Householders and pest-control staff need to remove squirrels, rabbits and skunks from gardens and sheds without hurting them. The product is a live animal trap with an entrance at each end and bait in the middle. One person sets it. When an animal steps in, both entrances close and lock. Opening it by hand beside a frightened skunk is unpleasant, so the trap must also let its catch out by itself after a delay, while the user walks away.

It stands outdoors in rain and mud for weeks, then lies in a shed for months, and must work at once when it is taken out. Nothing outside the trap has to fit it.

The maker is a general metal and plastic goods firm. It has moulding, machining, tube and sheet work, wire work, presses, welding, painting and plating, and suppliers of castings, springs, fasteners, motors, electronics and clockwork.

| Need | Target or limit |
|---|---|
| Volume | 30,000 a year |
| Factory cost | at most €15 |
| Closed length × width | at most 710 × 275 mm |
| Height, set or closed | at most 210 mm |
| Mass | at most 3.3 kg |
| Each entrance, clear | at least 150 wide × 130 high mm |
| Floor length with entrances shut | at least 500 mm |
| Gaps around the animal | at most 26 mm |
| Force to open both entrances | at most 20 N, one hand |
| Load that trips it | 0.5 to 2 N |
| Shut entrance, pushed from inside with 100 N | opens less than 10 mm |
| Carrying | one hand, animal up to 4.5 kg |
| Delay before release | at least 4 minutes |
| Timed way out | passes all three animals, full grown |
| Timed way out, pushed from inside | holds 40 N locked, 30 N during the delay |

**Design reasoning**

## What the animal and the user do to it

Four loads size the trap.

- **Carrying:** (4.5 + 2.9 kg) × 9.81 = 73 N on the handle.
- **Pushing out:** 100 N on a shut door, at worst at its lower edge.
- **Stepping in:** as little as 0.5 N must not trip it, and 2 N must.
- **Waiting for release:** 40 N on the locked way out, and 30 N while the timer runs.

## Choosing the layout

| Choice | Taken | Set aside | Why it loses |
|---|---|---|---|
| Walls | welded wire mesh, 0.64 kg | solid 0.6 mm sheet, 1.5 kg | total about 3.8 kg, limit 3.3 |
| Doors | sloping flaps hinged under the roof | gates that slide up | 130 mm entrance + 130 mm gate = 260 mm when set, limit 210 |
| Holding doors shut | wire bail behind each door | door weight and spring alone | about 0.3 N m, so 1.2 N at the edge opens it |
| Timed exit | sprung side hatch | timed end door | a timer would have to lift door and lock; a hatch only needs letting go |
| Delay | bought clockwork | battery timer | cells run down and contacts corrode in the shed |

The cost limit settles the main material: plated mild steel, with stainless kept for the springs and the knob's pin.

## A cage of 25 meshes

Wires of 2 mm at 25.4 mm pitch leave 23.4 mm gaps. Twenty-five meshes give 635 mm of length. U-shaped cross wires form floor and walls, and the line wires are welded outside them. A 4.5 mm ring stiffens each end, held by six crimped clips. Folded rails of 0.6 mm sheet cap the walls and carry the door axles, the bails and the roof.

## One stroke raises both doors

Each door is 246 mm long and lies at 41° when shut. Raised 39°, it is nearly level under the roof line.

Each door is welded to a 4.5 mm axle whose far end is cranked into a lever. The left lever has a loop that lies over the right one, so one hand presses both down. The loop crosses 144 mm from the left axle; there both doors arrive at 39° together.

Each door weighs about 0.27 kg, or 0.3 N m about its axle, and its spring adds up to 0.2 N m. The levers first cross close to the right axle, so early in the stroke the right door's 0.4 N m counts 1.5 times. With 0.35 N m from the left door that makes about 1.0 N m over a 176 mm lever, or 6 N at the lever's tip. Once set, only a sixth of the right door's load reaches the left lever: (0.5 + 0.5/6) / 0.176 = 3.3 N at the tip.

## Tripping under a squirrel's foot

The lever's tip is hooked under a small crank on the axle of the bait pan. The crank points along the push, so the force runs into the pan's axle and friction keeps the pan level. Both wire ends are coined flat, and the lever meets the crank with its narrow edge, so it slips off without lifting the doors. With friction of 0.3 at the crank and in the pan's bearings, and half of the 1.8 mm edge to turn over, the pan's edge needs 3.3 N × (0.3 × 19 + 0.9) mm / 38 mm = 0.6 N.

## Making a push from inside hold the door

As a door falls, its bail slides down it until two lanced tabs stop it, 2° past square to the door. A push then runs along the legs into the rails. At the door's lower edge, 100 N becomes 100 × 246/137 = 180 N on the bail. That takes spring wire. Up to 2.9 mm of air at the bail lets the door's edge move 5 mm before the bail takes load.

## Letting go from a distance

The hatch is hinged at its foot. Its top tongue stands behind the rim of the timer knob, which covers it by 2.8 mm. At zero a flat on the rim faces the tongue and clears it by 1.7 mm, and a spring throws the hatch down through 104°. The knob runs back 270° in five minutes.

For carrying, one bent-wire bolt enters a keeper on each side, and one 12 mm slide frees both. It hangs beside a guard and must be lifted before it slides. In a trap that tips, the bolt's own 8.4 g would lift it, with 0.04 N at its hook, and could let a skunk out at the carrier's feet. So a small magnet on the hatch holds the hook with at least 1 N, whichever way up the trap lies.

The timer sits above the hatch, because the tongue can then meet the knob directly, with no linkage. The price is height: the way out is only 94 mm wide, and 65 mm high at its middle.

## Materials and processes at 30,000 a year

| Pieces | Material | Process | What it asks of the shape |
|---|---|---|---|
| Mesh wires | S235, 2 mm | cut, bent, resistance-welded, zinc plated | welds on straight runs |
| End rings, pan axle, hinge pin, door stiffeners | S235, 4.5 and 3 mm | cut or bent from wire, zinc | ring ends meet inside a clip |
| Door axles with levers | S355, 4.5 mm | wire former, zinc after welding | one bend radius |
| Bails, handle, bolt | spring steel, 3 and 2.5 mm | wire former, zinc | chamfered ends |
| Doors | DC01, 0.6 mm | progressive die, zinc after welding | shallow ribs, hemmed edges |
| Rails, roof, pan, clips, bearing plates, hatch parts | DX51D, 0.6 to 1.2 mm | progressive dies | bend reliefs, holes clear of folds |
| Timer cover | DX51D, 0.6 mm | drawn, then pierced | round cup, generous radii |
| Springs | stainless 301 | coiled | wind tighter under load |
| Knob, axle cap | ASA, TPE | injection moulded | draft, even walls |

The doors start as uncoated steel, so that no zinc gets into their welds. The timer movement with its spindle, the bolt's magnet, the rivets, screws, washers and spring pin are bought.

## Order of assembly

1. Weld and plate the mesh, then clip on the end rings.
2. Fit the pan axle in its bearing plates and crimp the pan round it.
3. Clinch and rivet the rails.
4. Build the release unit on the bench: movement, bolt, magnet, hatch, frame, cover, spring, hinge pin, knob. Rivet it through the mesh to a backing plate.
5. Weld each door to its axle in a jig that sets the lever's angle. Plate it, add its spring, and drop it into the rail slots.
6. Spring in the bails and bend their outside cranks.
7. Rivet on the roof, whose tabs keep the axles in their slots, and press on the axle cap.

## Check against the brief

| Target | Verdict |
|---|---|
| Volume | met: stamped, wire-formed, welded and moulded pieces suit 30,000 |
| Cost | not costed, so €15 isn't shown until pieces, plating and assembly are priced; served by mild steel, a bought movement, one rail for both sides and one door for both ends |
| Closed length × width | met: 641 × 247 mm |
| Height | met: 188 mm, set or closed |
| Mass | met: 2.9 kg |
| Entrance | met: about 174 × 149 mm, between the clips and under the set door |
| Floor length | met: about 580 mm |
| Gaps | met: 23.4 mm |
| Opening force | to be tested; about 6 N before friction |
| Trip load | to be tested; about 0.6 N worked at the pan's edge, close to the lower limit, and it follows the friction: at 0.2 it is 0.4 N, too little, and at 0.3 a 2 N step within 11 mm of the axle won't trip it; the lever's narrow edge must be made wider, which widens that strip a little, and feet kept off it |
| Door pushed with 100 N | **missed** at the lower edge: estimated 7 mm with the push at 0.7 of the door's length, which scales to about 12 mm at the edge (5 mm of air, 7 mm of bending), with the door's own bend below the bail still to add; before release each bail needs thicker wire and each door a stiffer lower half, enough to keep the edge under 10 mm, though the bails will be harder to spring in, and room must be found beside the rails for their wider bends; the air must stay, as a falling bail needs it to clear the ribs and catches raised on the door |
| Carrying | to be tested; handle wire at 73 × 108/4 / 2.65 = 740 MPa; also the magnet's hold on the bolt, with mud on it and the trap dropped on its side |
| Delay | met: just under 5 minutes, as the flat frees the tongue a few degrees before zero |
| Timed way out | **missed**: at 94 × 65 mm it should pass a squirrel, still to be tried; a grown rabbit or skunk must leave by an end door. Before release the timer must move beside the hatch, so that the opening can grow to a size tried with both animals; the hatch's hold on the knob must then be worked out anew |
| Way out pushed | to be tested, locked and on the knob |
| Rain, mud and storage | not shown; the zinc's thickness must be set, and a muddy trap, stored for months, must trip, lock and let go at the first try |
| Animal unhurt | not shown; the falling doors' blow on a back or tail must be measured |

There are two other weak spots, which stay open.

- The lever wire yields at 355 MPa × 8.95 mm³ = 3.2 N m, so about 10 N on the tip of a set door can bend it. It needs thicker wire, with rail slots and door knuckles to suit.
- Lifting the left door also lifts the right one, so both bails must be turned up first. The buyer has yet to be asked whether that will do.

The changes needed before release aren't in the model yet: it still has the thinner bail and lever wire, the lever's narrow edge, the pan open to feet over its axle, the doors without a stiffer lower half, and the timer above the hatch with the small way out.

design.py (build123d, millimetres) builds the pieces and their assembly, and ends with product, the parts list, where each made piece names the folder of its shop programs. Its other words: bodies: what moves as one, the first standing still; joins: how the copies of a body hold; joints: a tree, each at 0 in the pose drawn; after: joints that move first; holds_by: the pair that keeps a setting, or hand, or load; stops: copies that meet at the end of a range; followers: pushed along until they touch; springs: their two ends; order: each copy with the way it comes from, and how far; show: about six seconds of the product at work; along: threaded on before the wire is fixed; carries: the load of its use; yearly: how many are made in a year; spec: the ratings, loads, sizes and flows of such a product; turn: leaves its place by turning. Part 1 of 2:

FILE: design.py
from math import acos, asin, atan2, cos, degrees, hypot, radians, sin, tan
from build123d import *


# Mesh: U-shaped cross wires, with the line wires welded on their outside
PITCH, MESH_D, FOLD_R, OVERHANG, WIRE_CHAMFER = 25.4, 2, 5, 1.4, 0.4
SET_DOWN = 0.3 * MESH_D  # the welder sinks each line wire this far into the cross wires
FLASH_D, FLASH_IN = 2.6, 0.8  # bead of each weld
MESH_T = 2 * MESH_D - SET_DOWN
FRAME_D, FRAME_R, FRAME_TOP, FRAME_SEAM = 4.5, 9, 184.5, 0.1
CLIP_T, CLIP_L, CLIP_SHOULDER, CLIP_TONGUE = 0.8, 20, 0.8, (12, 8)
COLUMNS = [PITCH * (i - 12.5) for i in range(26)]
ROWS = [23.7 + PITCH * i for i in range(7)]
END_X, HALF_W = COLUMNS[-1], 3.5 * PITCH
WALL = HALF_W - MESH_D / 2 + MESH_T
FRAME_Y, FRAME_Z = WALL + FRAME_D / 2, CLIP_T + FRAME_D / 2
CLIP_SPAN = FRAME_D / 2 + WALL - HALF_W
FLOOR_Z, WIRE_TOP = FRAME_Z + CLIP_SPAN, ROWS[-1] + OVERHANG
CUT_COLUMNS = COLUMNS[15:18]  # cut away behind the hatch and the timer
WHOLE_COLUMNS = [x for x in COLUMNS if x not in CUT_COLUMNS]
LINE_Y, LINE_Z = HALF_W + MESH_D - SET_DOWN, FLOOR_Z - MESH_D + SET_DOWN
LINES = [(PITCH * i, LINE_Z) for i in range(-3, 4)] + [(LINE_Y, z) for z in ROWS[:-1]] + [(-LINE_Y, ROWS[i]) for i in (0, 5)]
TOP_LINES = [(LINE_Y, ROWS[-1]), (-LINE_Y, ROWS[-1])]  # each is cut away for one mesh over the doors' axles
CUT_ROWS = ROWS[1:5]
LINE_L, LONG_L, TOP_L, SHORT_L = (n * PITCH + 2 * OVERHANG for n in (25, 14, 8, 7))
CLIP_HEIGHTS, CLIP_Y = (ROWS[0] + PITCH / 2, ROWS[5] + PITCH / 2), 2.5 * PITCH

# Rails, roof and handle
THIN, THIN_R, RELIEF = 0.6, 0.6, 1  # sheet of rails, doors and pan, its bend radius and reliefs
PLATE, PLATE_R, HEAVY = 1, 1, 1.2  # sheet of roof and hatch, its bend radius, and the sheet of timer and backing plates
RAIL_L, RAIL_BOTTOM, RAIL_TOP, RAIL_R = 586, 155, 179, 1.4
CLINCH_X, CLINCH_Z, CLINCH, CLINCH_R = 10 * PITCH, 166.5, (16, 15), 4
STAKE_X, STAKE_Z, STAKE = 2 * PITCH, 172, (21, 4)  # clinches that fill a mesh tight under the top wire, behind the roof
ROOF_L, ROOF_LIP, FLANGE_L, FLANGE_BOTTOM, ROOF_RIVET_X, ROOF_RIVET_Z = 306, 4, 208, 157.5, 3 * PITCH, 167
PAD_D, PAD_H = 7.5, 2.3  # pads on the rails hold the roof's flanges out, so that they drip in front of the timer plate
EAVE_Y = WALL + THIN + PAD_H
RIDGE_W, ROOF_PITCH, RIDGE_R = 40, 3, 10
ROOF_SLOPE = (EAVE_Y - RIDGE_W / 2 - PLATE_R - (RIDGE_R - PLATE_R) * sin(radians(ROOF_PITCH))) / cos(radians(ROOF_PITCH))
ROOF_Z = RAIL_TOP + ROOF_SLOPE * sin(radians(ROOF_PITCH)) + (RIDGE_R - PLATE_R) * (1 - cos(radians(ROOF_PITCH)))
HANDLE_D, HANDLE_R, HANDLE_L, HANDLE_H, HANDLE_END, EYE_X, EYE_W, EYE_R, EYE_WRAP = 3, 4.5, 108, 34, 17, 44, 10, 1.65, 280
HANDLE_Z = ROOF_Z + PLATE + HANDLE_D / 2
BLIND_D, BLIND_HOLE, BLIND_CLEAR, RIVET_D, RIVET_HOLE = 4.8, 4.9, 7.5, 3, 3.1

# Doors: x runs from the axle down the door
AXLE_X, AXLE_Z, ROD_D, ROD_R, ROD_SLOT, ROD_TIP = 109, 170, 4.5, 6.75, 5, 112
DOOR_L, DOOR_W, HEM_W, HEM_R, HEM_START, HEM_OPEN = 246, 161, 18, 0.5, 8, 15
KNUCKLE_R, KNUCKLE_ENDS, DOOR_WRAP = ROD_D / 2, (-86.8, 80.7), 270  # the knuckle fills the room between a rail and the spring
RETAINER_W, RETAINER_AT, RETAINER_GAP = 8, 46, 0.6  # tabs of the roof keep the axles in their slots
HEM_DEPTH = 2 * (HEM_R + THIN)
RIB_W, RIB_H, RIB_FROM, RIB_TO, BOSS = 2, 1.2, 19, 138, (26, 20)
TAB_Y, TAB_W, TAB_L, TAB_STEP, TAB_RISE, TAB_R, TAB_CORNER = 41, 19, 19, 70, 22, 1, 5
PAWL_X, PAWL_W, PAWL_L, PAWL_H = 110, 16, 10, 3
STAY_D, STAY_YS, STAY_FROM, STAY_L, BULGE = 3, (-18, 58), 12, 224, (20, 10)
DOOR_FACE = KNUCKLE_R + THIN
SILL = (COLUMNS[-2] - AXLE_X, AXLE_Z - FLOOR_Z)  # the floor wire that the shut door lies on
DOOR_SLOPE = degrees(atan2(SILL[1], SILL[0]) + asin((KNUCKLE_R - HEM_DEPTH - MESH_D / 2) / hypot(*SILL)))
LINTEL = (END_X - AXLE_X, FRAME_TOP - AXLE_Z)  # the frame wire that stops the raised door
DOOR_SWING = DOOR_SLOPE + degrees(atan2(LINTEL[1], LINTEL[0]) - asin((DOOR_FACE + RIB_H + FRAME_D / 2) / hypot(*LINTEL)))
DOOR_SET = 39

# Lock bails: they stand just past square to the shut door
BAIL_D, BAIL_R, BAIL_HOLE, BAIL_X, BAIL_Z, BAIL_L, BAIL_PAST = 3, 4.5, 3.7, 285, 169, 108.3, 2
BAIL_TOP, BAIL_FOOT, BAIL_KNEE, CRANK_Y, CRANK_L, CRANK_BEND = 83.2, 66, 32, 95, 15, 52
BAIL_SLOPE = 90 - DOOR_SLOPE + BAIL_PAST
BAIL_REST = (END_X - BAIL_X, FRAME_TOP - BAIL_Z)
BAIL_SWING = 180 + BAIL_SLOPE - degrees(atan2(BAIL_REST[1], BAIL_REST[0]) + asin((BAIL_D + FRAME_D) / 2 / hypot(*BAIL_REST)))
SEAT = Vector(BAIL_X - AXLE_X, 0, BAIL_Z - AXLE_Z).rotate(Axis.Y, -DOOR_SLOPE) + Vector(0, 0, -BAIL_L).rotate(Axis.Y, -BAIL_PAST)
TAB_KNEE = Vector(0, TAB_R + THIN) + Vector(THIN, -2 * TAB_R - THIN).rotate(Axis.Z, TAB_STEP) + Vector(0, TAB_R).rotate(Axis.Z, TAB_RISE)
TAB_X = SEAT.X + TAB_KNEE.X + (BAIL_D / 2 + (SEAT.Z - KNUCKLE_R - TAB_KNEE.Y) * cos(radians(TAB_RISE))) / sin(radians(TAB_RISE))

# Bait pan and trigger
PAN_Z, PAN_TILT, PAN_L, PAN_EDGE, PAN_NECK, PAN_LIP, PAN_HEM = 30.6, 40, 178, 72, 10, 4, 2.5
PAN_AXLE_D, PAN_AXLE_R, PAN_AXLE_TIP, TRIGGER_Y, TRIGGER_ARM, TRIGGER_TIP, FLAT_L = 3, 4.5, 107, 96, 18, 115.5, 6
KINK_X, KINK_TOP, KINK_FOOT, STRAP_Y, STRAP_W, STRAP_WRAP = -10, 10, 22, 45, 14, 240  # a kink keys the axle to the pan, under three straps
PAN_HALF = (PAN_Z - LINE_Z - MESH_D / 2 + (PAN_AXLE_D / 2 + THIN + THIN_R) * cos(radians(PAN_TILT)) - THIN - THIN_R) / sin(radians(PAN_TILT))
BEARING_T, BEARING_H, BEARING_Z, BEARING_HOLE, BEARING_WRAP, WINDOW_D, WINDOW_AT = 0.8, 23, CLIP_HEIGHTS[0], 3.3, 240, 5.5, (4.6, 4.9)
CAP_D, CAP_H, CAP_WALL, CAP_Y, CAP_HUB, CAP_BORE, CAP_RING = 16.5, 11, 1.8, 98, 6, 2.8, 0.15
COINED_T, COINED_W = 0.4, 1.96  # a flattened end, in diameters of its wire
TRIGGER_SLOPE = 44  # square to the line from the door's axle, so that the rod's push passes through the pan's axle
TRIGGER_WAY = Vector(1, 0, 0).rotate(Axis.Y, -TRIGGER_SLOPE)

# Rods on the far side
STRAIGHT_Y, STRAIGHT_L, LOOPED_Y, LOOP_X, LOOP_W, LOOP_Y, TOE_TIP = 106, 160, 129, 144, 23, 99, 110
STRAIGHT_DROP = degrees(asin(ROD_D / (2 * AXLE_X - LOOP_X)))
# the coined toe meets the trigger's flat with its narrow edge, so that it slips off without lifting the doors
TOE = (Vector(AXLE_X, 0, PAN_Z - AXLE_Z) + TRIGGER_WAY * (TRIGGER_ARM - (COINED_T * PAN_AXLE_D + COINED_W * ROD_D) / 2)).rotate(Axis.Y, -DOOR_SET)
TOE_WAY = TRIGGER_WAY.rotate(Axis.Y, 90 - DOOR_SET)

# Release hatch: x from its middle, heights from its hinge, z outward from the mesh
UNIT_X, HINGE_Z = COLUMNS[16], 22.5
SURROUND_W, SURROUND_BOTTOM, SURROUND_TOP, SURROUND_R = 136, -13.5, 140.5, 9
ROOF_LAP, UNIT_DEPTH = 2, THIN + MESH_T  # the frame laps the rail
UNDER_ROOF = FLANGE_BOTTOM + ROOF_LAP - HINGE_Z  # the plates end behind the roof's flange
STEP_X = FLANGE_L / 2 - UNIT_X - ROOF_LAP
UNIT_RIVETS = [(-60, 13), (60, 13), (-60, 113.5), (60, 110.5)]
BACKING_W, BACKING_BOTTOM, BACKING_TOP, DIMPLE_D = 142, -8, 132, 7.4
BEAD_X, BEAD_AT, BEAD = 55, 65, (38, 2)  # beads under the timer plate bear on the mesh
HATCH_W, HATCH_GAP, JOGGLE_AT, SHOULDER, TONGUE_TOP, TONGUE_W = 92, 1, 57.5, 64.5, 72.8, 26
OPENING_TOP, ARCH = 62, (20, 68)  # the opening rises behind the tongue, up to the timer's cover
INDEX_AT, INDEX = 67.3, (7.5, 2)
PIN_D, PIN_BORE, PIN_FROM, PIN_TO, PIN_FLATS, HINGE_WRAP, HINGE_CLEAR = 3, 3.3, -53.5, 59, (4, 9.4), 270, 3
PIN_OUT = PLATE + PIN_BORE / 2
KNUCKLE_W, OUTER_KNUCKLE_X, INNER_KNUCKLE_X = 19.5, 36.25, 16.25
POCKET_L, HATCH_POCKET, SURROUND_POCKET = 9.5, (14, 12), (-8.9, 4.8)  # height of the middle, and width
TIMER_PLATE_W, TIMER_PLATE_NECK, TIMER_PLATE_STEP, TIMER_PLATE_BOTTOM = 122, 100, 97, 32
KEEPER_X, KEEPER_H, KEEPER_SLOT, EAR_L, EAR_CORNER, GUARD_X, GUARD_H = 49.2, 25, 3.3, 8, 3, 58, 10
BOLT_D, BOLT_R, BOLT_AT, BOLT_OUT, BOLT_PLAY, BOLT_TILT, BOLT_STROKE = 2.5, 3.75, 46, 4, 0.15, 6.5, 12
BOLT_TIP, LOOP_RIGHT, FINGER_L, HOOK_RIGHT, HOOK_LEFT, HOOK_L, HOOK_TIP = 55, 12.5, 31, -15, -56.5, 21, -40
BED_W, BED_H, BED_SLOT = 2, BOLT_OUT - BOLT_D / 2 - BOLT_PLAY - PLATE, 5.6  # a rib of the hatch backs the bolt inside the guide
GUIDE_X, GUIDE_W, GUIDE_H, GUIDE_RIVET_D, GUIDE_HOLE = 3.6, 29, 23, 2.5, 2.6
GUIDE_RIVETS = [(x, BOLT_AT + y) for x in (-2, LOOP_RIGHT) for y in (7, -7)]  # the loop hangs against the last
MAGNET_D, MAGNET_H, MAGNET_BORE, MAGNET_AT = 12, 4, 5.2, (-38, 25)  # close behind the bolt's hook, which it holds down in a trap that tips

# Timer and knob
TIMER_AT, TIMER_RIVETS, TIMER_D, TIMER_H, TIMER_SCREWS = 97.5, (77, 50), 44, 16, 28
SPINDLE_D, SPINDLE_FLAT, SPINDLE_L = 6, 4.5, 20  # 6 mm D-shaft of appliance timers
KNOB_PIN_D, KNOB_PIN_AT, KNOB_PIN_HOLE, PUNCH_HOLE = 2, 5, 2.1, 3  # a spring pin through hub and spindle, driven in through the flat
WASHER_T, SCREW_L = 0.4, 6  # under the knob
COVER_D, COVER_H, COVER_R, COVER_FLANGE, DRAIN_D = 47, 17, 2.4, (89, 59), 3
KNOB_D, KNOB_H, KNOB_FLAT, KNOB_WALL, KNOB_EDGE, DRAFT = 55, 9.5, 23, 2, 3, 1.5
GRIP_W, GRIP_H, GRIP_TOP, GRIP_FOOT, GRIP_BOSS, KNOB_HUB = 8.5, 18.5, 32, 48, 12.5, 10
SOCKET_D, SOCKET_DRAFT, SOCKET_CLEAR, SPLINE_D = 6.35, 0.55, 0.3, 0.8  # three ribs in the socket guide the spindle
WEB_T, WEB_H = 1.2, 6  # webs from hub to rim
RAMP_L, RAMP_H = 9, 2  # the rim's back rises toward the flat, and draws the tongue in as the knob is wound
KNOB_OUT = PLATE + SPINDLE_L + SOCKET_CLEAR + KNOB_WALL - GRIP_H
MINUTE, MINUTES, TICK, TICK_R = 54, 5, (4, 1, 0.4), 22

# Torsion springs: wire, coil radius, pitch, turns, and how far they are wound up as fitted
DOOR_COIL, DOOR_PRELOAD, DOOR_LEG, WALL_KNEE, WALL_HOOK_Z = (1.2, 3.6, 1.25, 4), 15, 30, (5.5, -39), -41.5
WALL_HOOK_L, WALL_HOOK_W, WALL_HOOK_BACK = 8, 4 * DOOR_COIL[0], 5
HATCH_COIL, HATCH_PRELOAD, HATCH_LEGS, HATCH_KNEE, HATCH_SPRING_X = (0.7, 2.2, -0.75, 9), 120, (19, -11.5), 5.5, 4.7


def spun(x, y, angle):
    return tuple(Vector(x, y).rotate(Axis.Z, angle))[:2]


def mirrored(points):
    """A wire's corners on one side of the XZ plane, and back on the other."""
    return points + [(x, -y, z) for x, y, z in reversed(points)]


def coil(size, lead, tail):
    """Angles at which a spring's first leg enters its coil and its last leaves, and the coil's height."""
    _, radius, pitch, turns = size
    start = degrees(atan2(lead[1], lead[0]) + acos(radius / hypot(*lead)))
    end = degrees(atan2(tail[1], tail[0]) - acos(radius / hypot(*tail)))
    wrap = 360 * turns + (end - start + 180) % 360 - 180
    return start, wrap, pitch * wrap / 360


# Corners of the bent wires
CROSS_WIRE = mirrored([(0, -HALF_W, WIRE_TOP), (0, -HALF_W, FLOOR_Z)])
CUT_CROSS_WIRE = [(0, -HALF_W, ROWS[0] + OVERHANG)] + CROSS_WIRE[1:]
WIRE_STUB = [(0, -HALF_W, ROWS[5] - OVERHANG), CROSS_WIRE[0]]
END_FRAME = [(0, CLIP_Y - FRAME_SEAM / 2, FRAME_Z), *mirrored([(0, -FRAME_Y, FRAME_Z), (0, -FRAME_Y, FRAME_TOP)]),
             (0, CLIP_Y + FRAME_SEAM / 2, FRAME_Z)]  # its ends meet inside a floor clip
HANDLE = mirrored([(0, HANDLE_END - HANDLE_L / 2, 0), (0, -HANDLE_L / 2, 0), (HANDLE_H, -HANDLE_L / 2, 0)])
BAIL_LEG = [(0, -BAIL_TOP, 0), (BAIL_KNEE, -BAIL_TOP, 0), (BAIL_L, -BAIL_FOOT, 0)]
BAIL = mirrored([(CRANK_L * sin(radians(CRANK_BEND)), -CRANK_Y - CRANK_L * cos(radians(CRANK_BEND)), 0), (0, -CRANK_Y, 0)] + BAIL_LEG)
UNCRANKED_BAIL = mirrored([(0, -CRANK_Y - CRANK_L + BAIL_R * (2 * tan(radians(CRANK_BEND / 2)) - radians(CRANK_BEND)), 0)] + BAIL_LEG)
STRAIGHT_ROD = [(0, -ROD_TIP, 0), (0, STRAIGHT_Y, 0), (-STRAIGHT_L, STRAIGHT_Y, 0)]
LOOPED_ROD = [(0, -ROD_TIP, 0), (0, LOOPED_Y, 0), (LOOP_X - LOOP_W, LOOPED_Y, 0), (LOOP_X - LOOP_W, LOOP_Y, 0), (LOOP_X, LOOP_Y, 0),
              (LOOP_X, LOOPED_Y, 0), (TOE.X, LOOPED_Y, TOE.Z), (TOE.X, TOE_TIP, TOE.Z)]
FINGER = TRIGGER_WAY * TRIGGER_ARM
KINK = mirrored([(0, -KINK_FOOT, 0), (KINK_X, -KINK_TOP, 0)])
PAN_AXLE = [(0, -PAN_AXLE_TIP, 0), *KINK, (0, TRIGGER_Y, 0), (FINGER.X, TRIGGER_Y, FINGER.Z), (FINGER.X, TRIGGER_TIP, FINGER.Z)]
LOOP_LEFT = LOOP_RIGHT - 2 * BOLT_R
BOLT = [(BOLT_TIP, 0, 0), (LOOP_RIGHT, 0, 0), (LOOP_RIGHT, -FINGER_L, 0), (LOOP_LEFT, -FINGER_L, 0), (LOOP_LEFT, 0, 0), (HOOK_RIGHT, 0, 0),
        (HOOK_RIGHT, -HOOK_L, 0), (HOOK_LEFT, -HOOK_L, 0), (HOOK_LEFT, 0, 0), (HOOK_TIP, 0, 0)]

# Legs of the springs, before and after the coil, whose axis is z
ON_DOOR = spun(-DOOR_LEG, DOOR_FACE + DOOR_COIL[0] / 2, DOOR_SLOPE)
ON_WALL = (AXLE_X + COLUMNS[9] + (MESH_D + DOOR_COIL[0]) / 2, WALL_HOOK_Z)
DOOR_COIL_H = coil(DOOR_COIL, ON_DOOR, WALL_KNEE)[2]
WALL_HOOK = [(ON_WALL[0] - x, ON_WALL[1], DOOR_COIL_H + z)  # out through the mesh, round a cross wire and back
             for x, z in ((0, 0), (0, WALL_HOOK_L), (WALL_HOOK_W, WALL_HOOK_L), (WALL_HOOK_W, WALL_HOOK_L - WALL_HOOK_BACK))]
DOOR_SPRING = [(*ON_DOOR, -10), (*ON_DOOR, 0)], [(*WALL_KNEE, DOOR_COIL_H), *WALL_HOOK]
DOOR_SPRING_Y = HALF_W - 2 * DOOR_COIL[0] - 0.05 - DOOR_COIL_H
LEG_IN, POCKET_H = (PIN_BORE - HATCH_COIL[0]) / 2, PLATE + HATCH_COIL[0]
HATCH_COIL_H = coil(HATCH_COIL, (LEG_IN, HATCH_KNEE), (LEG_IN, -HATCH_KNEE))[2]
HATCH_SPRING = [(LEG_IN, HATCH_LEGS[0], 0), (LEG_IN, HATCH_KNEE, 0)], [(LEG_IN, -HATCH_KNEE, HATCH_COIL_H), (LEG_IN, HATCH_LEGS[1], HATCH_COIL_H)]

FROM_EDGE = (Align.CENTER, Align.MIN)
UPRIGHT = (Align.CENTER, Align.CENTER, Align.MIN)
KNOB_PIN = Pos((SPINDLE_FLAT - SPINDLE_D) / 2, 0, KNOB_PIN_AT) * Rot(90, 0, 0)


# Features that many pieces share

def straight_wire(d, length):
    with BuildPart() as wire:
        Cylinder(d / 2, length, align=UPRIGHT)
    return wire.part


def bent_wire(corners, d, radius, chamfer_size=0, flat_way=None):
    with BuildPart() as wire:
        with BuildLine() as path:
            FilletPolyline(*corners, radius=radius)
        with BuildSketch(Plane(corners[0], z_dir=Vector(corners[1]) - corners[0])):
            Circle(d / 2)
        sweep(path=path.wire())
        if chamfer_size:
            chamfer(wire.faces().filter_by(GeomType.PLANE).edges(), chamfer_size)
        if flat_way:
            add(flatten(Plane(corners[-1], flat_way, Vector(corners[-2]) - corners[-1]), d, FLAT_L))
    return wire.part


def flatten(tip, d, length):
    """Takes the round end off the wire being built, and returns the coined end for its place."""
    add(tip * Solid.make_cylinder(d, length + 1.2 * d), mode=Mode.SUBTRACT)
    with BuildPart() as flat:
        with BuildSketch(tip):
            Rectangle(COINED_T * d, COINED_W * d)
        extrude(amount=length)
        with BuildSketch(tip.offset(length)):
            Rectangle(COINED_T * d, COINED_W * d)
        with BuildSketch(tip.offset(length + 1.2 * d)):
            Circle(d / 2)
        loft()
    return flat.part


def torsion_spring(size, legs):
    (d, radius, pitch, _), (lead, tail) = size, legs
    start, wrap, height = coil(size, lead[-1][:2], tail[0][:2])
    first, last = (*spun(radius, 0, start), 0), (*spun(radius, 0, start + wrap), height)
    turns = Rot(0, 0, start) * Rot(0 if pitch > 0 else 180, 0, 0) * Helix(abs(pitch), abs(height), radius, lefthand=pitch < 0)
    with BuildPart() as spring:
        with BuildSketch(Plane(first, z_dir=spun(0, 1, start))):
            Circle(d / 2)
        sweep(path=turns, is_frenet=True)
        add(bent_wire([*lead, first], d, 2 * d))
        add(bent_wire([last, *tail], d, 2 * d))
    return spring.part


def edge(x, y, heading):
    """The underside of a sheet at (x, y); its y axis, where a flange goes, is turned by heading."""
    return Plane(Location((x, y, 0), heading))


def fold(root, width, angle, t, radius):
    """Adds a bend at root (up if the angle is positive), and returns the plane of its flange."""
    height = t + radius if angle > 0 else -radius
    section = Face(Wire.make_polygon([(-width / 2, 0, 0), (width / 2, 0, 0), (width / 2, 0, t), (-width / 2, 0, t)]))
    add(root * Solid.revolve(section, abs(angle), Axis((0, 0, height), (angle, 0, 0))))
    return Plane(root.location * Pos(0, 0, height) * Rot(angle, 0, 0) * Pos(0, 0, -height))

def flange(root, width, length, t, corner=0, mode=Mode.ADD):
    """Adds a flat leg at root, its far corners cut off, and returns the plane at its end."""
    side = [(width / 2, 0), (width / 2, length - corner)] + [(width / 2 - corner, length)] * bool(corner)
    outline = Face(Wire.make_polygon(side + [(-x, y) for x, y in reversed(side)]))
    add(root * Solid.extrude(outline, (0, 0, t)), mode=mode)
    return Plane(root.location * Pos(0, length, 0))


def emboss(at, length, width, height, t, corner=0):
    """Presses up a round-ended rib, a boss or a round-cornered pad, with walls at 45 degrees."""
    for z, mode in ((t, Mode.ADD), (0, Mode.SUBTRACT)):
        with BuildPart(mode=Mode.PRIVATE) as rib:
            with BuildSketch(Plane.XY.offset(z)):
                if corner:
                    RectangleRounded(length + 2 * height, width + 2 * height, corner + height)
                elif length > width:
                    SlotOverall(length + 2 * height, width + 2 * height)
                else:
                    Circle(width / 2 + height)
            extrude(amount=height, taper=45)
        add(at * rib.part, mode=mode)

def window(root, width, length, t, corner=0):
    """Frees a tab inside the sheet, with a slot all round it that runs past its bend."""
    flange(root, width + 2 * RELIEF, length + RELIEF, t, corner, Mode.SUBTRACT)
    for x in (-(width + RELIEF) / 2, (width + RELIEF) / 2):
        flange(Plane(root.location * Pos(x, -RELIEF, 0)), RELIEF, RELIEF, t, mode=Mode.SUBTRACT)


def lance(root, width, length, profile, t):
    """Lances a strip out of the sheet; profile is its underside, as (along, height)."""
    flange(root, width, length, t, mode=Mode.SUBTRACT)
    side = Face(Wire.make_polygon([(-width / 2, y, z) for y, z in profile] + [(-width / 2, y, z + t) for y, z in reversed(profile)]))
    add(root * Solid.extrude(side, (width, 0, 0)))


def pocket(x, height, width):
    """A bridge that holds a leg of the hatch spring."""
    lance(edge(x - POCKET_L / 2, height, -90), width, POCKET_L, [(0, 0), (POCKET_H, POCKET_H), (POCKET_L - POCKET_H, POCKET_H), (POCKET_L, 0)], PLATE)


def curl(root, width, angle, t, radius, open_to=None, leg=0):
    """A curl round a wire, or, before it is closed, the same metal bent only as far as open_to."""
    rest = radians(abs(angle - open_to)) * (radius + t / 2) if open_to else 0
    end = fold(root, width, open_to or angle, t, radius)
    return flange(end, width, rest + leg, t) if rest + leg else end


# Cage

def welded(blank, crossings):
    """A cross wire with the saddle and the bead of flash that each line wire presses into it."""
    with BuildPart() as wire:
        add(blank)
        for y, z in crossings:
            inward = Vector(0, 0, 1) if z == LINE_Z else Vector(0, -y, 0).normalized()
            with Locations(Plane(Vector(0, y, z) + inward * FLASH_IN, (1, 0, 0), inward)):
                Sphere(FLASH_D / 2)
        with BuildSketch(Plane.YZ):
            with Locations(*crossings):
                Circle(MESH_D / 2)
        extrude(amount=MESH_D, both=True, mode=Mode.SUBTRACT)
    return wire.part


def make_cross_wire():
    return welded(bent_wire(CROSS_WIRE, MESH_D, FOLD_R), LINES + TOP_LINES + [(-LINE_Y, z) for z in CUT_ROWS])


def make_cut_cross_wire():
    return welded(bent_wire(CUT_CROSS_WIRE, MESH_D, FOLD_R), LINES[:-1] + TOP_LINES[:1])


def make_wire_stub():
    return welded(Pos(WIRE_STUB[0]) * straight_wire(MESH_D, WIRE_TOP - ROWS[5] + OVERHANG), [LINES[-1], TOP_LINES[-1]])


def make_line_wire():
    return straight_wire(MESH_D, LINE_L)


def make_long_line_wire():
    return straight_wire(MESH_D, LONG_L)


def make_top_wire():
    return straight_wire(MESH_D, TOP_L)


def make_short_line_wire():
    return straight_wire(MESH_D, SHORT_L)


def make_end_frame():
    return bent_wire(END_FRAME, FRAME_D, FRAME_R)


CLIP_TAPER = degrees(asin((FRAME_D - MESH_D) / 2 / CLIP_SPAN))


def make_frame_clip(open_to=None):
    flat, (root, tip) = CLIP_SPAN * cos(radians(CLIP_TAPER)), CLIP_TONGUE
    reach = flat - 2 * CLIP_SHOULDER
    with BuildPart() as clip:
        flange(Plane.XY, CLIP_L, flat, CLIP_T)
        with BuildSketch(curl(edge(0, flat, 0), CLIP_L, 180 - 2 * CLIP_TAPER, CLIP_T, MESH_D / 2, open_to, CLIP_SHOULDER)):
            Polygon((-root / 2, 0), (root / 2, 0), (tip / 2, reach - 0.1), (-tip / 2, reach - 0.1), align=None)
        with BuildSketch(curl(edge(0, 0, 180), CLIP_L, 180 + 2 * CLIP_TAPER, CLIP_T, FRAME_D / 2, open_to, CLIP_SHOULDER)):
            Rectangle(CLIP_L, reach - 0.1, align=FROM_EDGE)
            Polygon((-tip / 2 - 0.1, 0), (tip / 2 + 0.1, 0), (root / 2 + 0.1, reach), (-root / 2 - 0.1, reach), align=None, mode=Mode.SUBTRACT)
        extrude(amount=CLIP_T)
    return clip.part


def make_rail(clinched=True):
    """Lies on its outer side; y is the height above its lower edge."""
    side = RAIL_TOP - RAIL_BOTTOM - RAIL_R - THIN
    holes = [(BAIL_X, BAIL_Z, BAIL_HOLE), (CLINCH_X, CLINCH_Z, RIVET_HOLE), (ROOF_RIVET_X, ROOF_RIVET_Z, BLIND_HOLE)]
    with BuildPart() as rail:
        top = fold(flange(Plane.XY, RAIL_L, side, THIN), RAIL_L, 90, THIN, RAIL_R)
        inner = fold(flange(top, RAIL_L, MESH_T - 2 * RAIL_R, THIN), RAIL_L, 90, THIN, RAIL_R)
        flange(inner, RAIL_L, side, THIN)
        for s in (-1, 1):
            emboss(Pos(s * ROOF_RIVET_X, ROOF_RIVET_Z - RAIL_BOTTOM, THIN) * Rot(180, 0, 0), PAD_D, PAD_D, PAD_H, THIN)
            for x, z, size, corner in [(CLINCH_X, CLINCH_Z, CLINCH, CLINCH_R), (STAKE_X, STAKE_Z, STAKE, 0)] if clinched else ():
                emboss(Pos(s * x, z - RAIL_BOTTOM, 0), *size, MESH_T / 2, THIN, corner)
                emboss(Pos(s * x, z - RAIL_BOTTOM, MESH_T + 2 * THIN) * Rot(180, 0, 0), *size, MESH_T / 2, THIN, corner)
        with BuildSketch():  # the doors' axles drop into slots
            with Locations((-AXLE_X, RAIL_TOP - RAIL_BOTTOM), (AXLE_X, RAIL_TOP - RAIL_BOTTOM)):
                SlotCenterToCenter(2 * (RAIL_TOP - AXLE_Z), ROD_SLOT, rotation=90)
        extrude(amount=MESH_T + 2 * THIN, mode=Mode.SUBTRACT)
        for x in (-AXLE_X, AXLE_X):  # the inner side is slit under them, and folds as three flanges
            flange(Plane(inner.location * Pos(x, 0, 0)), 2 * THIN, side, THIN, mode=Mode.SUBTRACT)
        for x, z, d in holes:
            with Locations((-x, z - RAIL_BOTTOM), (x, z - RAIL_BOTTOM)):
                Hole(d / 2)
        with Locations(*[(x, ROOF_RIVET_Z - RAIL_BOTTOM, MESH_T) for x in (-ROOF_RIVET_X, ROOF_RIVET_X)]):
            Cylinder(BLIND_CLEAR / 2, MESH_T, align=UPRIGHT, mode=Mode.SUBTRACT)  # the roof's rivets grip the outer side only
    return rail.part


def make_roof(open_to=None):
    eye_l = radians(EYE_WRAP) * (EYE_R + PLATE / 2)
    with BuildPart() as roof:
        Box(ROOF_L, RIDGE_W, PLATE, align=UPRIGHT)
        for y, heading in ((RIDGE_W / 2, 0), (-RIDGE_W / 2, 180)):
            slope = fold(edge(0, y, heading), ROOF_L, -ROOF_PITCH, PLATE, RIDGE_R)
            side = fold(flange(slope, ROOF_L, ROOF_SLOPE, PLATE), ROOF_L, ROOF_PITCH - 90, PLATE, PLATE_R)
            flange(side, ROOF_L, ROOF_LIP - PLATE_R, PLATE)
            flange(side, FLANGE_L, RAIL_TOP - FLANGE_BOTTOM - PLATE_R, PLATE)
            for x in (-AXLE_X, AXLE_X):
                root = Plane(slope.location * Pos(x, RETAINER_AT, 0))
                drop = ROOF_Z + root.origin.Z - AXLE_Z - DOOR_FACE - RETAINER_GAP - PLATE_R
                window(root, RETAINER_W, drop + radians(90 - ROOF_PITCH) * (PLATE_R + PLATE / 2), PLATE)
                flange(fold(root, RETAINER_W, ROOF_PITCH - 90, PLATE, PLATE_R), RETAINER_W, drop, PLATE)
        with Locations(Plane.XZ):
            with Locations(*[(x, ROOF_RIVET_Z - ROOF_Z) for x in (-ROOF_RIVET_X, ROOF_RIVET_X)]):
                Hole(BLIND_HOLE / 2)
        for x in (-EYE_X, EYE_X):
            window(edge(x, 0, 0), EYE_W, eye_l, PLATE)
            curl(edge(x, 0, 0), EYE_W, EYE_WRAP, PLATE, EYE_R, open_to)
    return roof.part


def make_handle():
    return bent_wire(HANDLE, HANDLE_D, HANDLE_R, WIRE_CHAMFER)


def make_blind_rivet(grip):
    r = BLIND_D / 2
    with BuildPart() as rivet:
        with BuildSketch(Plane.XZ):
            Polygon((1.4, 1.3), (3, 1.2), (4.75, 0.5), (4.75, 0), (r, 0), (r, -grip), (3.3, -grip), (3.3, -grip - 1.5),
                    (2, -grip - 3), (0, -grip - 3), (0, -1), (1.4, -1), align=None)
        revolve(axis=Axis.Z)
    return rivet.part


def make_rivet(d, grip):
    """A solid rivet as set, with a round head at both ends."""
    head, high, crown = 0.875 * d, 0.6 * d, 0.938 * d
    with BuildPart() as rivet:
        with BuildSketch(Plane.XZ):
            with BuildLine():
                RadiusArc((0, high), (head, 0), crown)
                Polyline((head, 0), (d / 2, 0), (d / 2, -grip), (head, -grip))
                RadiusArc((head, -grip), (0, -grip - high), crown)
                Line((0, -grip - high), (0, high))
            make_face()
        revolve(axis=Axis.Z)
    return rivet.part


# Doors, locks and trigger

RIB_ANGLE = degrees(atan2(DOOR_W, DOOR_L))
RIBS = [(Vector(DOOR_L / 2, 0) + spun((RIB_FROM + RIB_TO) / 2, 0, a), a) for a in (RIB_ANGLE, -RIB_ANGLE, 180 + RIB_ANGLE, 180 - RIB_ANGLE)]


def hem(root, width, open_to=None):
    """Turns an edge of the door under, and returns the plane at the hem's free edge."""
    rim = flange(fold(root, width, -90, THIN, HEM_R), width, THIN, THIN)
    return flange(curl(rim, width, -90, THIN, HEM_R, open_to), width, HEM_W - HEM_R - THIN, THIN, 2)


def make_door(closed=True):
    """Closed, its knuckle is pressed round the axle, and its lower hem over the ends of the stays."""
    length, half = DOOR_L - HEM_R - THIN, DOOR_W / 2 - HEM_R - THIN
    side_l = length - HEM_START - HEM_W - 1
    knuckle_y, knuckle_l = sum(KNUCKLE_ENDS) / 2, KNUCKLE_ENDS[1] - KNUCKLE_ENDS[0]
    with BuildPart() as door:
        flange(edge(0, 0, -90), 2 * half, length, THIN)
        flange(edge(0, knuckle_y, -90), knuckle_l, HEM_START / 2, THIN)
        curl(edge(0, knuckle_y, 90), knuckle_l, -DOOR_WRAP, THIN, KNUCKLE_R, None if closed else -90)
        lower = hem(edge(length, 0, -90), 2 * half, None if closed else HEM_OPEN - 90)
        for y in STAY_YS if closed else ():
            at = lower.location * Pos(-y, 0, 0)
            emboss(at * Rot(0, 0, 90), *BULGE, STAY_D + THIN - HEM_DEPTH, THIN)
            flange(Plane(at), BULGE[0], BULGE[0], STAY_D, mode=Mode.SUBTRACT)
        for y, heading in ((half, 0), (-half, 180)):
            hem(edge(HEM_START + side_l / 2, y, heading), side_l)
        emboss(Pos(DOOR_L / 2, 0), *BOSS, RIB_H, THIN)
        for at, angle in RIBS:
            emboss(Location(at, angle), RIB_TO - RIB_FROM, RIB_W, RIB_H, THIN)
        for y in (-TAB_Y, TAB_Y):
            root = edge(TAB_X, y, 90)
            window(root, TAB_W, TAB_L + THIN + radians(2 * TAB_STEP - TAB_RISE) * (TAB_R + THIN / 2), THIN, TAB_CORNER)
            step = flange(fold(root, TAB_W, TAB_STEP, THIN, TAB_R), TAB_W, THIN, THIN)
            flange(fold(step, TAB_W, TAB_RISE - TAB_STEP, THIN, TAB_R), TAB_W, TAB_L, THIN, TAB_CORNER)
            lance(edge(PAWL_X - PAWL_L / 2, y, -90), PAWL_W, PAWL_L, [(0, 0), (PAWL_H, PAWL_H), (PAWL_L - 0.41 * PAWL_H, PAWL_H)], THIN)
    return door.part


def make_door_stay():
    return straight_wire(STAY_D, STAY_L)


def make_straight_rod():
    return bent_wire(STRAIGHT_ROD, ROD_D, ROD_R, WIRE_CHAMFER)


def make_looped_rod():
    return bent_wire(LOOPED_ROD, ROD_D, ROD_R, WIRE_CHAMFER, TOE_WAY)


def make_door_spring():
    return torsion_spring(DOOR_COIL, DOOR_SPRING)


def make_lock_bail(cranked=True):
    return bent_wire(BAIL if cranked else UNCRANKED_BAIL, BAIL_D, BAIL_R, WIRE_CHAMFER)


def make_bait_pan(open_to=None):
    side = [(PAN_NECK / 2, -PAN_L / 2), (PAN_HALF, -PAN_EDGE / 2), (PAN_HALF, PAN_EDGE / 2), (PAN_NECK / 2, PAN_L / 2)]
    with BuildPart() as pan:
        with BuildSketch():
            Polygon(*side, *[(-x, -y) for x, y in side], align=None)
        extrude(amount=THIN)
        for s in (-1, 1):
            lip = flange(fold(edge(s * PAN_HALF, 0, -s * 90), PAN_EDGE, 90, THIN, THIN_R), PAN_EDGE, PAN_LIP, THIN)
            flange(fold(lip, PAN_EDGE, 180, THIN, THIN_R), PAN_EDGE, PAN_HEM, THIN, 1)
        for root in (edge(0, -STRAP_Y, -90), edge(KINK_X, 0, 90), edge(0, STRAP_Y, -90)):
            window(root, STRAP_W, radians(STRAP_WRAP) * (PAN_AXLE_D + THIN) / 2, THIN)
            curl(root, STRAP_W, -STRAP_WRAP, THIN, PAN_AXLE_D / 2, open_to)
    return pan.part


def make_pan_axle():
    return bent_wire(PAN_AXLE, PAN_AXLE_D, PAN_AXLE_R, WIRE_CHAMFER, TRIGGER_WAY)


def make_bearing_plate(open_to=None):
    with BuildPart() as plate:
        Box(PITCH, BEARING_H, BEARING_T, align=UPRIGHT)
        with Locations((0, PAN_Z - BEARING_Z)):
            Hole(BEARING_HOLE / 2)
        with Locations(WINDOW_AT, (-WINDOW_AT[0], WINDOW_AT[1])):
            Hole(WINDOW_D / 2)
        for s in (-1, 1):
            curl(edge(s * PITCH / 2, 0, -s * 90), BEARING_H, BEARING_WRAP, BEARING_T, MESH_D / 2, open_to)
    return plate.part


def make_axle_cap():
    r, depth = CAP_D / 2, PAN_AXLE_TIP - CAP_Y
    with BuildPart() as cap:
        with BuildSketch(Plane.XZ) as profile:
            Ellipse(r, CAP_H)
            Ellipse(r - CAP_WALL, CAP_H - CAP_WALL, mode=Mode.SUBTRACT)
            Polygon((0, 0), (CAP_HUB / 2, 0), (CAP_HUB / 2 + 0.2, depth), (0, depth + 1), align=None)  # hub
            Polygon((0, 0), (CAP_BORE / 2 + 0.4, 0), (CAP_BORE / 2, 0.6), (CAP_BORE / 2, depth), (0, depth), align=None, mode=Mode.SUBTRACT)
            with Locations((CAP_BORE / 2 + 2 * CAP_RING, depth / 3)):
                Circle(3 * CAP_RING)  # a ring that grips the wire
            Rectangle(r, CAP_H, align=Align.MIN, mode=Mode.INTERSECT)
            fillet([v for v in profile.vertices() if v.X > CAP_HUB / 2 and v.Y > 1], CAP_WALL / 3)
        revolve(axis=Axis.Z)
    return cap.part


# Timed release

def opening(bottom):
    """The way out, from this height up."""
    side = [(HATCH_W / 2 + HATCH_GAP, bottom), (HATCH_W / 2 + HATCH_GAP, OPENING_TOP), ARCH]
    with BuildSketch() as outline:
        Polygon(*side, *[(-x, y) for x, y in reversed(side)], align=None)
        fillet(outline.vertices(), PLATE)
    return outline.sketch


def make_hatch_frame():
    half = SURROUND_W / 2
    with BuildPart() as frame:
        with BuildSketch() as outline:
            Polygon((-half, SURROUND_BOTTOM), (half, SURROUND_BOTTOM), (half, SURROUND_TOP), (STEP_X, SURROUND_TOP), (STEP_X, UNDER_ROOF), (-half, UNDER_ROOF), align=None)
            fillet(outline.vertices().group_by(Axis.Y)[0] + outline.vertices().group_by(Axis.X)[-1].sort_by(Axis.Y)[-1:], SURROUND_R)
            add(opening(-HINGE_CLEAR), mode=Mode.SUBTRACT)
            with Locations(*UNIT_RIVETS):
                Circle(BLIND_HOLE / 2, mode=Mode.SUBTRACT)
            with Locations((0, TIMER_AT)):
                Circle(TIMER_D / 2 + 1, mode=Mode.SUBTRACT)
                with GridLocations(*TIMER_RIVETS, 2, 2):
                    Circle(RIVET_HOLE / 2, mode=Mode.SUBTRACT)
        extrude(amount=PLATE)
        for x in (-BEAD_X, BEAD_X):
            emboss(Pos(x, BEAD_AT, PLATE) * Rot(180, 0, 90), *BEAD, THIN, PLATE)
        for x in (-INNER_KNUCKLE_X, INNER_KNUCKLE_X):
            fold(flange(edge(x, -HINGE_CLEAR, 0), KNUCKLE_W, HINGE_CLEAR, PLATE), KNUCKLE_W, HINGE_WRAP, PLATE, PIN_BORE / 2)
        pocket(HATCH_SPRING_X + HATCH_COIL_H, *SURROUND_POCKET)
    return frame.part

def make_backing_plate():
    with BuildPart() as plate:
        with BuildSketch():
            with Locations((0, BACKING_BOTTOM)):
                RectangleRounded(BACKING_W, BACKING_TOP - BACKING_BOTTOM, SURROUND_R, align=FROM_EDGE)
            add(opening(ROWS[0] + OVERHANG - HINGE_Z), mode=Mode.SUBTRACT)
            with Locations((0, TIMER_AT)):
                Circle(COVER_D / 2 + 2, mode=Mode.SUBTRACT)
        extrude(amount=HEAVY)
        for at in UNIT_RIVETS:  # dimples reach through the mesh, so that the rivets clamp solid sheet
            emboss(Pos(at), DIMPLE_D, DIMPLE_D, UNIT_DEPTH, HEAVY)
        with Locations(*UNIT_RIVETS):
            Hole(BLIND_HOLE / 2)
    return plate.part


def make_hatch():
    slope = (PLATE + HEAVY - (2 * PLATE_R + PLATE) * (1 - cos(radians(45)))) / sin(radians(45))
    with BuildPart() as hatch:
        body = flange(edge(0, HINGE_CLEAR, 0), HATCH_W, JOGGLE_AT - HINGE_CLEAR, PLATE)
        tongue = fold(flange(fold(body, HATCH_W, 45, PLATE, PLATE_R), HATCH_W, slope, PLATE), HATCH_W, -45, PLATE, PLATE_R)
        with BuildSketch(Plane.XY.offset(PLATE + HEAVY)) as top:
            side = [(HATCH_W / 2, tongue.origin.Y), (HATCH_W / 2, SHOULDER), (TONGUE_W / 2, TONGUE_TOP)]
            Polygon(*side, *[(-x, y) for x, y in reversed(side)], align=None)
            fillet(top.vertices().filter_by_position(Axis.Y, SHOULDER - 1, TONGUE_TOP + 1), 4)
            with Locations((0, INDEX_AT)):
                SlotOverall(*INDEX, rotation=90, mode=Mode.SUBTRACT)
        extrude(amount=PLATE)
        emboss(Pos(GUIDE_X, BOLT_AT), GUIDE_W + BED_W, BED_W, BED_H, PLATE)
        with Locations(*GUIDE_RIVETS, MAGNET_AT):
            Hole(GUIDE_HOLE / 2)
        for x in (-OUTER_KNUCKLE_X, OUTER_KNUCKLE_X):
            fold(flange(edge(x, HINGE_CLEAR, 180), KNUCKLE_W, HINGE_CLEAR, PLATE), KNUCKLE_W, HINGE_WRAP, PLATE, PIN_BORE / 2)
        pocket(HATCH_SPRING_X, *HATCH_POCKET)
    return hatch.part


def make_hinge_pin(both_ends=True):
    length = PIN_TO - PIN_FROM
    with BuildPart() as pin:
        Cylinder(PIN_D / 2, length, align=UPRIGHT)
        add(flatten(Plane.XY, PIN_D, PIN_FLATS[0]))
        if both_ends:
            add(flatten(Plane((0, 0, length), (1, 0, 0), (0, 0, -1)), PIN_D, PIN_FLATS[1]))
    return pin.part


def make_hatch_spring():
    return torsion_spring(HATCH_COIL, HATCH_SPRING)


def bolt_slot(x, y, length, width):
    """Cuts the bolt's way along x, open toward the back."""
    with BuildPart(mode=Mode.PRIVATE) as slot:
        with BuildSketch(Plane((x, y, BOLT_OUT - PLATE + BOLT_PLAY + (BOLT_D - width) / 2), (0, 1, 0), (1, 0, 0))):
            Circle(width / 2)
            Rectangle(width, BOLT_OUT, align=(Align.CENTER, Align.MAX))
        extrude(amount=length / 2, both=True)
    add(slot.part, mode=Mode.SUBTRACT)


def make_timer_plate():
    wide, neck = TIMER_PLATE_W / 2, TIMER_PLATE_NECK / 2
    side = [ARCH, (HATCH_W / 2 + HATCH_GAP, OPENING_TOP), (KEEPER_X, OPENING_TOP), (KEEPER_X, TIMER_PLATE_BOTTOM), (wide, TIMER_PLATE_BOTTOM),
            (wide, TIMER_PLATE_STEP - 2), (neck, TIMER_PLATE_STEP + 3), (neck, UNDER_ROOF)]
    with BuildPart() as plate:
        with BuildSketch() as outline:
            Polygon(*side, *[(-x, y) for x, y in reversed(side)], align=None)
            fillet([v for v in outline.vertices() if v.Y > ARCH[1] + 1 or v.X > KEEPER_X + 1], 7)
            with Locations((-GUARD_X, TIMER_PLATE_BOTTOM)):
                Rectangle(wide - GUARD_X, GUARD_H + 2 * RELIEF, align=(Align.MAX, Align.MIN), mode=Mode.SUBTRACT)
            with Locations((0, TIMER_AT)):
                Circle(SPINDLE_D / 2 + 1, mode=Mode.SUBTRACT)
                with GridLocations(*TIMER_RIVETS, 2, 2):
                    Circle(RIVET_HOLE / 2, mode=Mode.SUBTRACT)
                with GridLocations(TIMER_SCREWS, 0, 2, 1):
                    Circle(1.7, mode=Mode.SUBTRACT)
        extrude(amount=HEAVY)
        for s in (-1, 1):
            keeper = fold(edge(s * KEEPER_X, TIMER_PLATE_BOTTOM + KEEPER_H / 2, s * 90), KEEPER_H, 90, HEAVY, PLATE_R)
            flange(keeper, KEEPER_H, EAR_L, HEAVY, EAR_CORNER)
            bolt_slot(s * KEEPER_X, BOLT_AT, 5 * PLATE, KEEPER_SLOT)
        # the guard stands close beside the hook of the hanging bolt, which must be lifted before it slides
        flange(fold(edge(-GUARD_X, TIMER_PLATE_BOTTOM + GUARD_H / 2, 90), GUARD_H, 90, HEAVY, PLATE_R), GUARD_H, EAR_L, HEAVY, 1.5)
    return plate.part


def make_bolt_guide():
    half = GUIDE_W / 2 - PLATE - PLATE_R
    with BuildPart() as guide:
        Box(2 * half, GUIDE_H, PLATE, align=UPRIGHT)
        for s in (-1, 1):
            flange(fold(edge(s * half, 0, -s * 90), GUIDE_H, 90, PLATE, PLATE_R), GUIDE_H, EAR_L + PLATE, PLATE, EAR_CORNER)
        # a slot through the base lets the guide drop over the bent bolt and the hatch's rib
        Box(GUIDE_W, BED_SLOT, PLATE + PLATE_R, align=UPRIGHT, mode=Mode.SUBTRACT)
        bolt_slot(0, 0, GUIDE_W, BOLT_D + 2 * BOLT_PLAY)
        with Locations(*[(x - GUIDE_X, y - BOLT_AT) for x, y in GUIDE_RIVETS]):
            Hole(GUIDE_HOLE / 2)
    return guide.part


def make_bolt():
    return bent_wire(BOLT, BOLT_D, BOLT_R, WIRE_CHAMFER)


def make_bolt_magnet():
    """A steel cup with a ring magnet in it; the rivet's head lies in the bore, on the floor of the cup."""
    with BuildPart() as magnet:
        Cylinder(MAGNET_D / 2, MAGNET_H, align=UPRIGHT)
        with Locations((0, 0, PLATE)):
            Cylinder(MAGNET_BORE / 2, MAGNET_H, align=UPRIGHT, mode=Mode.SUBTRACT)
        Hole(GUIDE_HOLE / 2)
    return magnet.part


def make_timer_movement():
    with BuildPart() as timer:
        Cylinder(TIMER_D / 2, TIMER_H, align=(Align.CENTER, Align.CENTER, Align.MAX))
        Hole(SPINDLE_D / 2 + 0.03, TIMER_H - 2)
        with GridLocations(TIMER_SCREWS, 0, 2, 1):
            Hole(1.5, 6)
    return timer.part


def spindle_section(d):
    with BuildSketch() as section:
        Circle(d / 2)
        with Locations((SPINDLE_FLAT - SPINDLE_D + d, 0)):
            Rectangle(d, d, mode=Mode.SUBTRACT)
    return section.sketch


def make_timer_spindle():
    with BuildPart() as spindle:
        with Locations((0, 0, 2 - TIMER_H)):
            Cylinder(SPINDLE_D / 2, TIMER_H - 2 + KNOB_OUT - PLATE, align=UPRIGHT)
        extrude(spindle_section(SPINDLE_D), SPINDLE_L)
        with Locations(Pos(0, 0, KNOB_OUT - PLATE) * KNOB_PIN):
            Hole(KNOB_PIN_D / 2)
    return spindle.part


def make_knob_pin():
    with BuildPart() as pin:
        Cylinder(KNOB_PIN_D / 2, KNOB_HUB)
        Hole(0.3 * KNOB_PIN_D)  # its slit is pressed shut
    return pin.part


def cup(grow, top, reach):
    """The timer cover's inside, grown all round, with its flange out to reach."""
    r = COVER_D / 2 + grow
    with BuildPart() as body:
        with BuildSketch(Plane.XZ) as profile:
            Polygon((0, top), (reach, top), (reach, grow), (r, grow), (r, COVER_H + grow), (0, COVER_H + grow), align=None)
            corners = [v for v in profile.vertices() if abs(v.X - r) < 0.01]
            fillet(min(corners, key=lambda v: v.Y), COVER_R + THIN - grow)
            fillet(max(corners, key=lambda v: v.Y), COVER_R + grow)
        revolve(axis=Axis.Z)
    return body.part


def make_timer_cover():
    with BuildPart() as cover:
        add(cup(THIN, -1, COVER_FLANGE[0]))
        add(cup(0, -1, COVER_FLANGE[0]), mode=Mode.SUBTRACT)
        with BuildSketch():
            RectangleRounded(*COVER_FLANGE, 4)
            with GridLocations(*TIMER_RIVETS, 2, 2):
                Circle(RIVET_HOLE / 2, mode=Mode.SUBTRACT)
        extrude(amount=2 * COVER_H, mode=Mode.INTERSECT)
        with BuildSketch(Plane.XZ):  # drain at its lowest line
            with Locations((0, COVER_H / 2)):
                Circle(DRAIN_D / 2)
        extrude(amount=-COVER_D, mode=Mode.SUBTRACT)
    return cover.part


def knob_form(wall):
    """The knob's outside, or, a wall further in, its hollow."""
    with BuildPart() as form:
        with BuildSketch():
            Circle(KNOB_D / 2 - wall)
            with Locations((0, wall - KNOB_FLAT)):
                Rectangle(KNOB_D, KNOB_D, align=(Align.CENTER, Align.MAX), mode=Mode.SUBTRACT)
        extrude(amount=KNOB_H - wall, taper=DRAFT)
        fillet(form.edges().group_by(Axis.Z)[-1].filter_by(GeomType.CIRCLE), KNOB_EDGE - wall)
        for z, length in ((KNOB_H - KNOB_WALL, GRIP_FOOT + 2 - 4 * wall), (GRIP_H - wall, GRIP_TOP - 2 * wall)):
            with BuildSketch(Plane.XY.offset(z)):
                Rectangle(length, GRIP_W - 2 * wall - 2 * (z - KNOB_H) * tan(radians(DRAFT)))
        loft()
        crest = form.edges().group_by(Axis.Z)[-1]
        if wall:
            fillet(crest, wall / 3)
        else:
            fillet(crest.filter_by(Axis.Y), 2 * KNOB_EDGE)
    return form.part


def knob_ramp(reach):
    """The wedge that the ramp takes off the knob's back, out to reach."""
    with BuildPart() as wedge:
        with BuildSketch(Plane.YZ):
            Polygon((RAMP_L - KNOB_FLAT, 0), (-KNOB_FLAT, RAMP_H), (-reach, RAMP_H), (-reach, 0), align=None)
        extrude(amount=reach, both=True)
    return wedge.part


def knob_pin_way(reach):
    """The pin's hole in the hub, and the wider one for its punch, out to reach."""
    with BuildPart() as way:
        with Locations(KNOB_PIN):
            Cylinder(KNOB_PIN_HOLE / 2, KNOB_HUB + 2)
            with Locations((0, 0, KNOB_HUB / 2 + 1)):
                Cylinder(PUNCH_HOLE / 2, reach - KNOB_HUB / 2 - 1, align=UPRIGHT)
    return way.part


def make_knob():
    depth = GRIP_H - KNOB_WALL
    with BuildPart() as knob:
        add(knob_form(0))
        with BuildSketch(Plane.XY.offset(KNOB_H)):
            Circle(GRIP_BOSS / 2)
        extrude(amount=GRIP_H - KNOB_H, taper=DRAFT)
        fillet(knob.faces().filter_by(Plane.XY).sort_by(Axis.Z)[1].inner_wires()[0].edges(), KNOB_WALL / 2)
        add(knob_form(KNOB_WALL), mode=Mode.SUBTRACT)
        with BuildSketch(Plane.XY.offset(KNOB_H - KNOB_WALL)):
            for angle in (-45, 45):
                Rectangle(KNOB_D - 1.5 * KNOB_WALL, WEB_T, rotation=angle)
        extrude(amount=-WEB_H, taper=DRAFT / 2)
        with BuildSketch():  # hub, with its seat for the spindle
            Circle(KNOB_HUB / 2)
        extrude(amount=depth, taper=-DRAFT / 2)
        extrude(spindle_section(SOCKET_D), depth, taper=SOCKET_DRAFT, mode=Mode.SUBTRACT)
        with BuildSketch():
            ribs = ((SPINDLE_FLAT - SPINDLE_D / 2, 0), (SPINDLE_D / 2, 135), (SPINDLE_D / 2, -135))
            with Locations(*[Rot(0, 0, angle) * Pos(r + SPLINE_D / 2, 0) for r, angle in ribs]):
                Circle(SPLINE_D / 2)
        extrude(amount=depth)
        add([knob_ramp(KNOB_D), knob_pin_way(KNOB_D)], mode=Mode.SUBTRACT)
        with BuildSketch(Plane.XY.offset(KNOB_H)):  # a tick for each minute; the last lies on the grip
            with PolarLocations(TICK_R, MINUTES - 1, MINUTE - 90, (MINUTES - 1) * MINUTE):
                Rectangle(*TICK[:2])
        with BuildSketch(Plane.XY.offset(GRIP_H)):
            with Locations((-TICK_R / 2, 0)):
                Rectangle(*TICK[:2])
        extrude(amount=-TICK[2], mode=Mode.SUBTRACT)
    return knob.part


def make_timer_screw():
    with BuildPart() as screw:
        Cylinder(2.8, 2.4, align=UPRIGHT)
        fillet(screw.edges().sort_by(Axis.Z)[-1], 1.3)
        Cylinder(1.5, SCREW_L, align=(Align.CENTER, Align.CENTER, Align.MAX))
    return screw.part


def make_lock_washer():
    with BuildPart() as washer:
        Cylinder(3, WASHER_T, align=UPRIGHT)  # its teeth are pressed flat
        Hole(1.6)
    return washer.part


# Places
ENDS = [Rot(0, 0, 180), Rot(0, 0, 0)]  # left, right
SIDES = [Rot(0, 0, 0), Rot(0, 0, 180)]  # front, back
LENGTHWISE, FACING = Rot(0, 90, 0), Rot(90, 0, 0)
SHORT_LINES = [(LINE_L / 2 - SHORT_L, -LINE_Y, z) for z in CUT_ROWS] + [(-SHORT_L / 2, y, z) for y, z in TOP_LINES]
DOOR = Pos(AXLE_X, 0, AXLE_Z) * Rot(0, DOOR_SLOPE, 0) * Pos(0, 0, KNUCKLE_R)
PAN = Pos(0, 0, PAN_Z) * Rot(0, PAN_TILT, 0)
UNIT = Pos(UNIT_X, -WALL - THIN, HINGE_Z) * FACING
TIMER = UNIT * Pos(0, TIMER_AT, PLATE)
RAIL = Pos(0, WALL + THIN, RAIL_BOTTOM) * FACING
SPRING = Pos(-AXLE_X, -DOOR_SPRING_Y, AXLE_Z) * FACING
HINGE_SPRING = Pos(UNIT_X + HATCH_SPRING_X, -WALL - THIN - PIN_OUT, HINGE_Z) * Plane.YZ.location
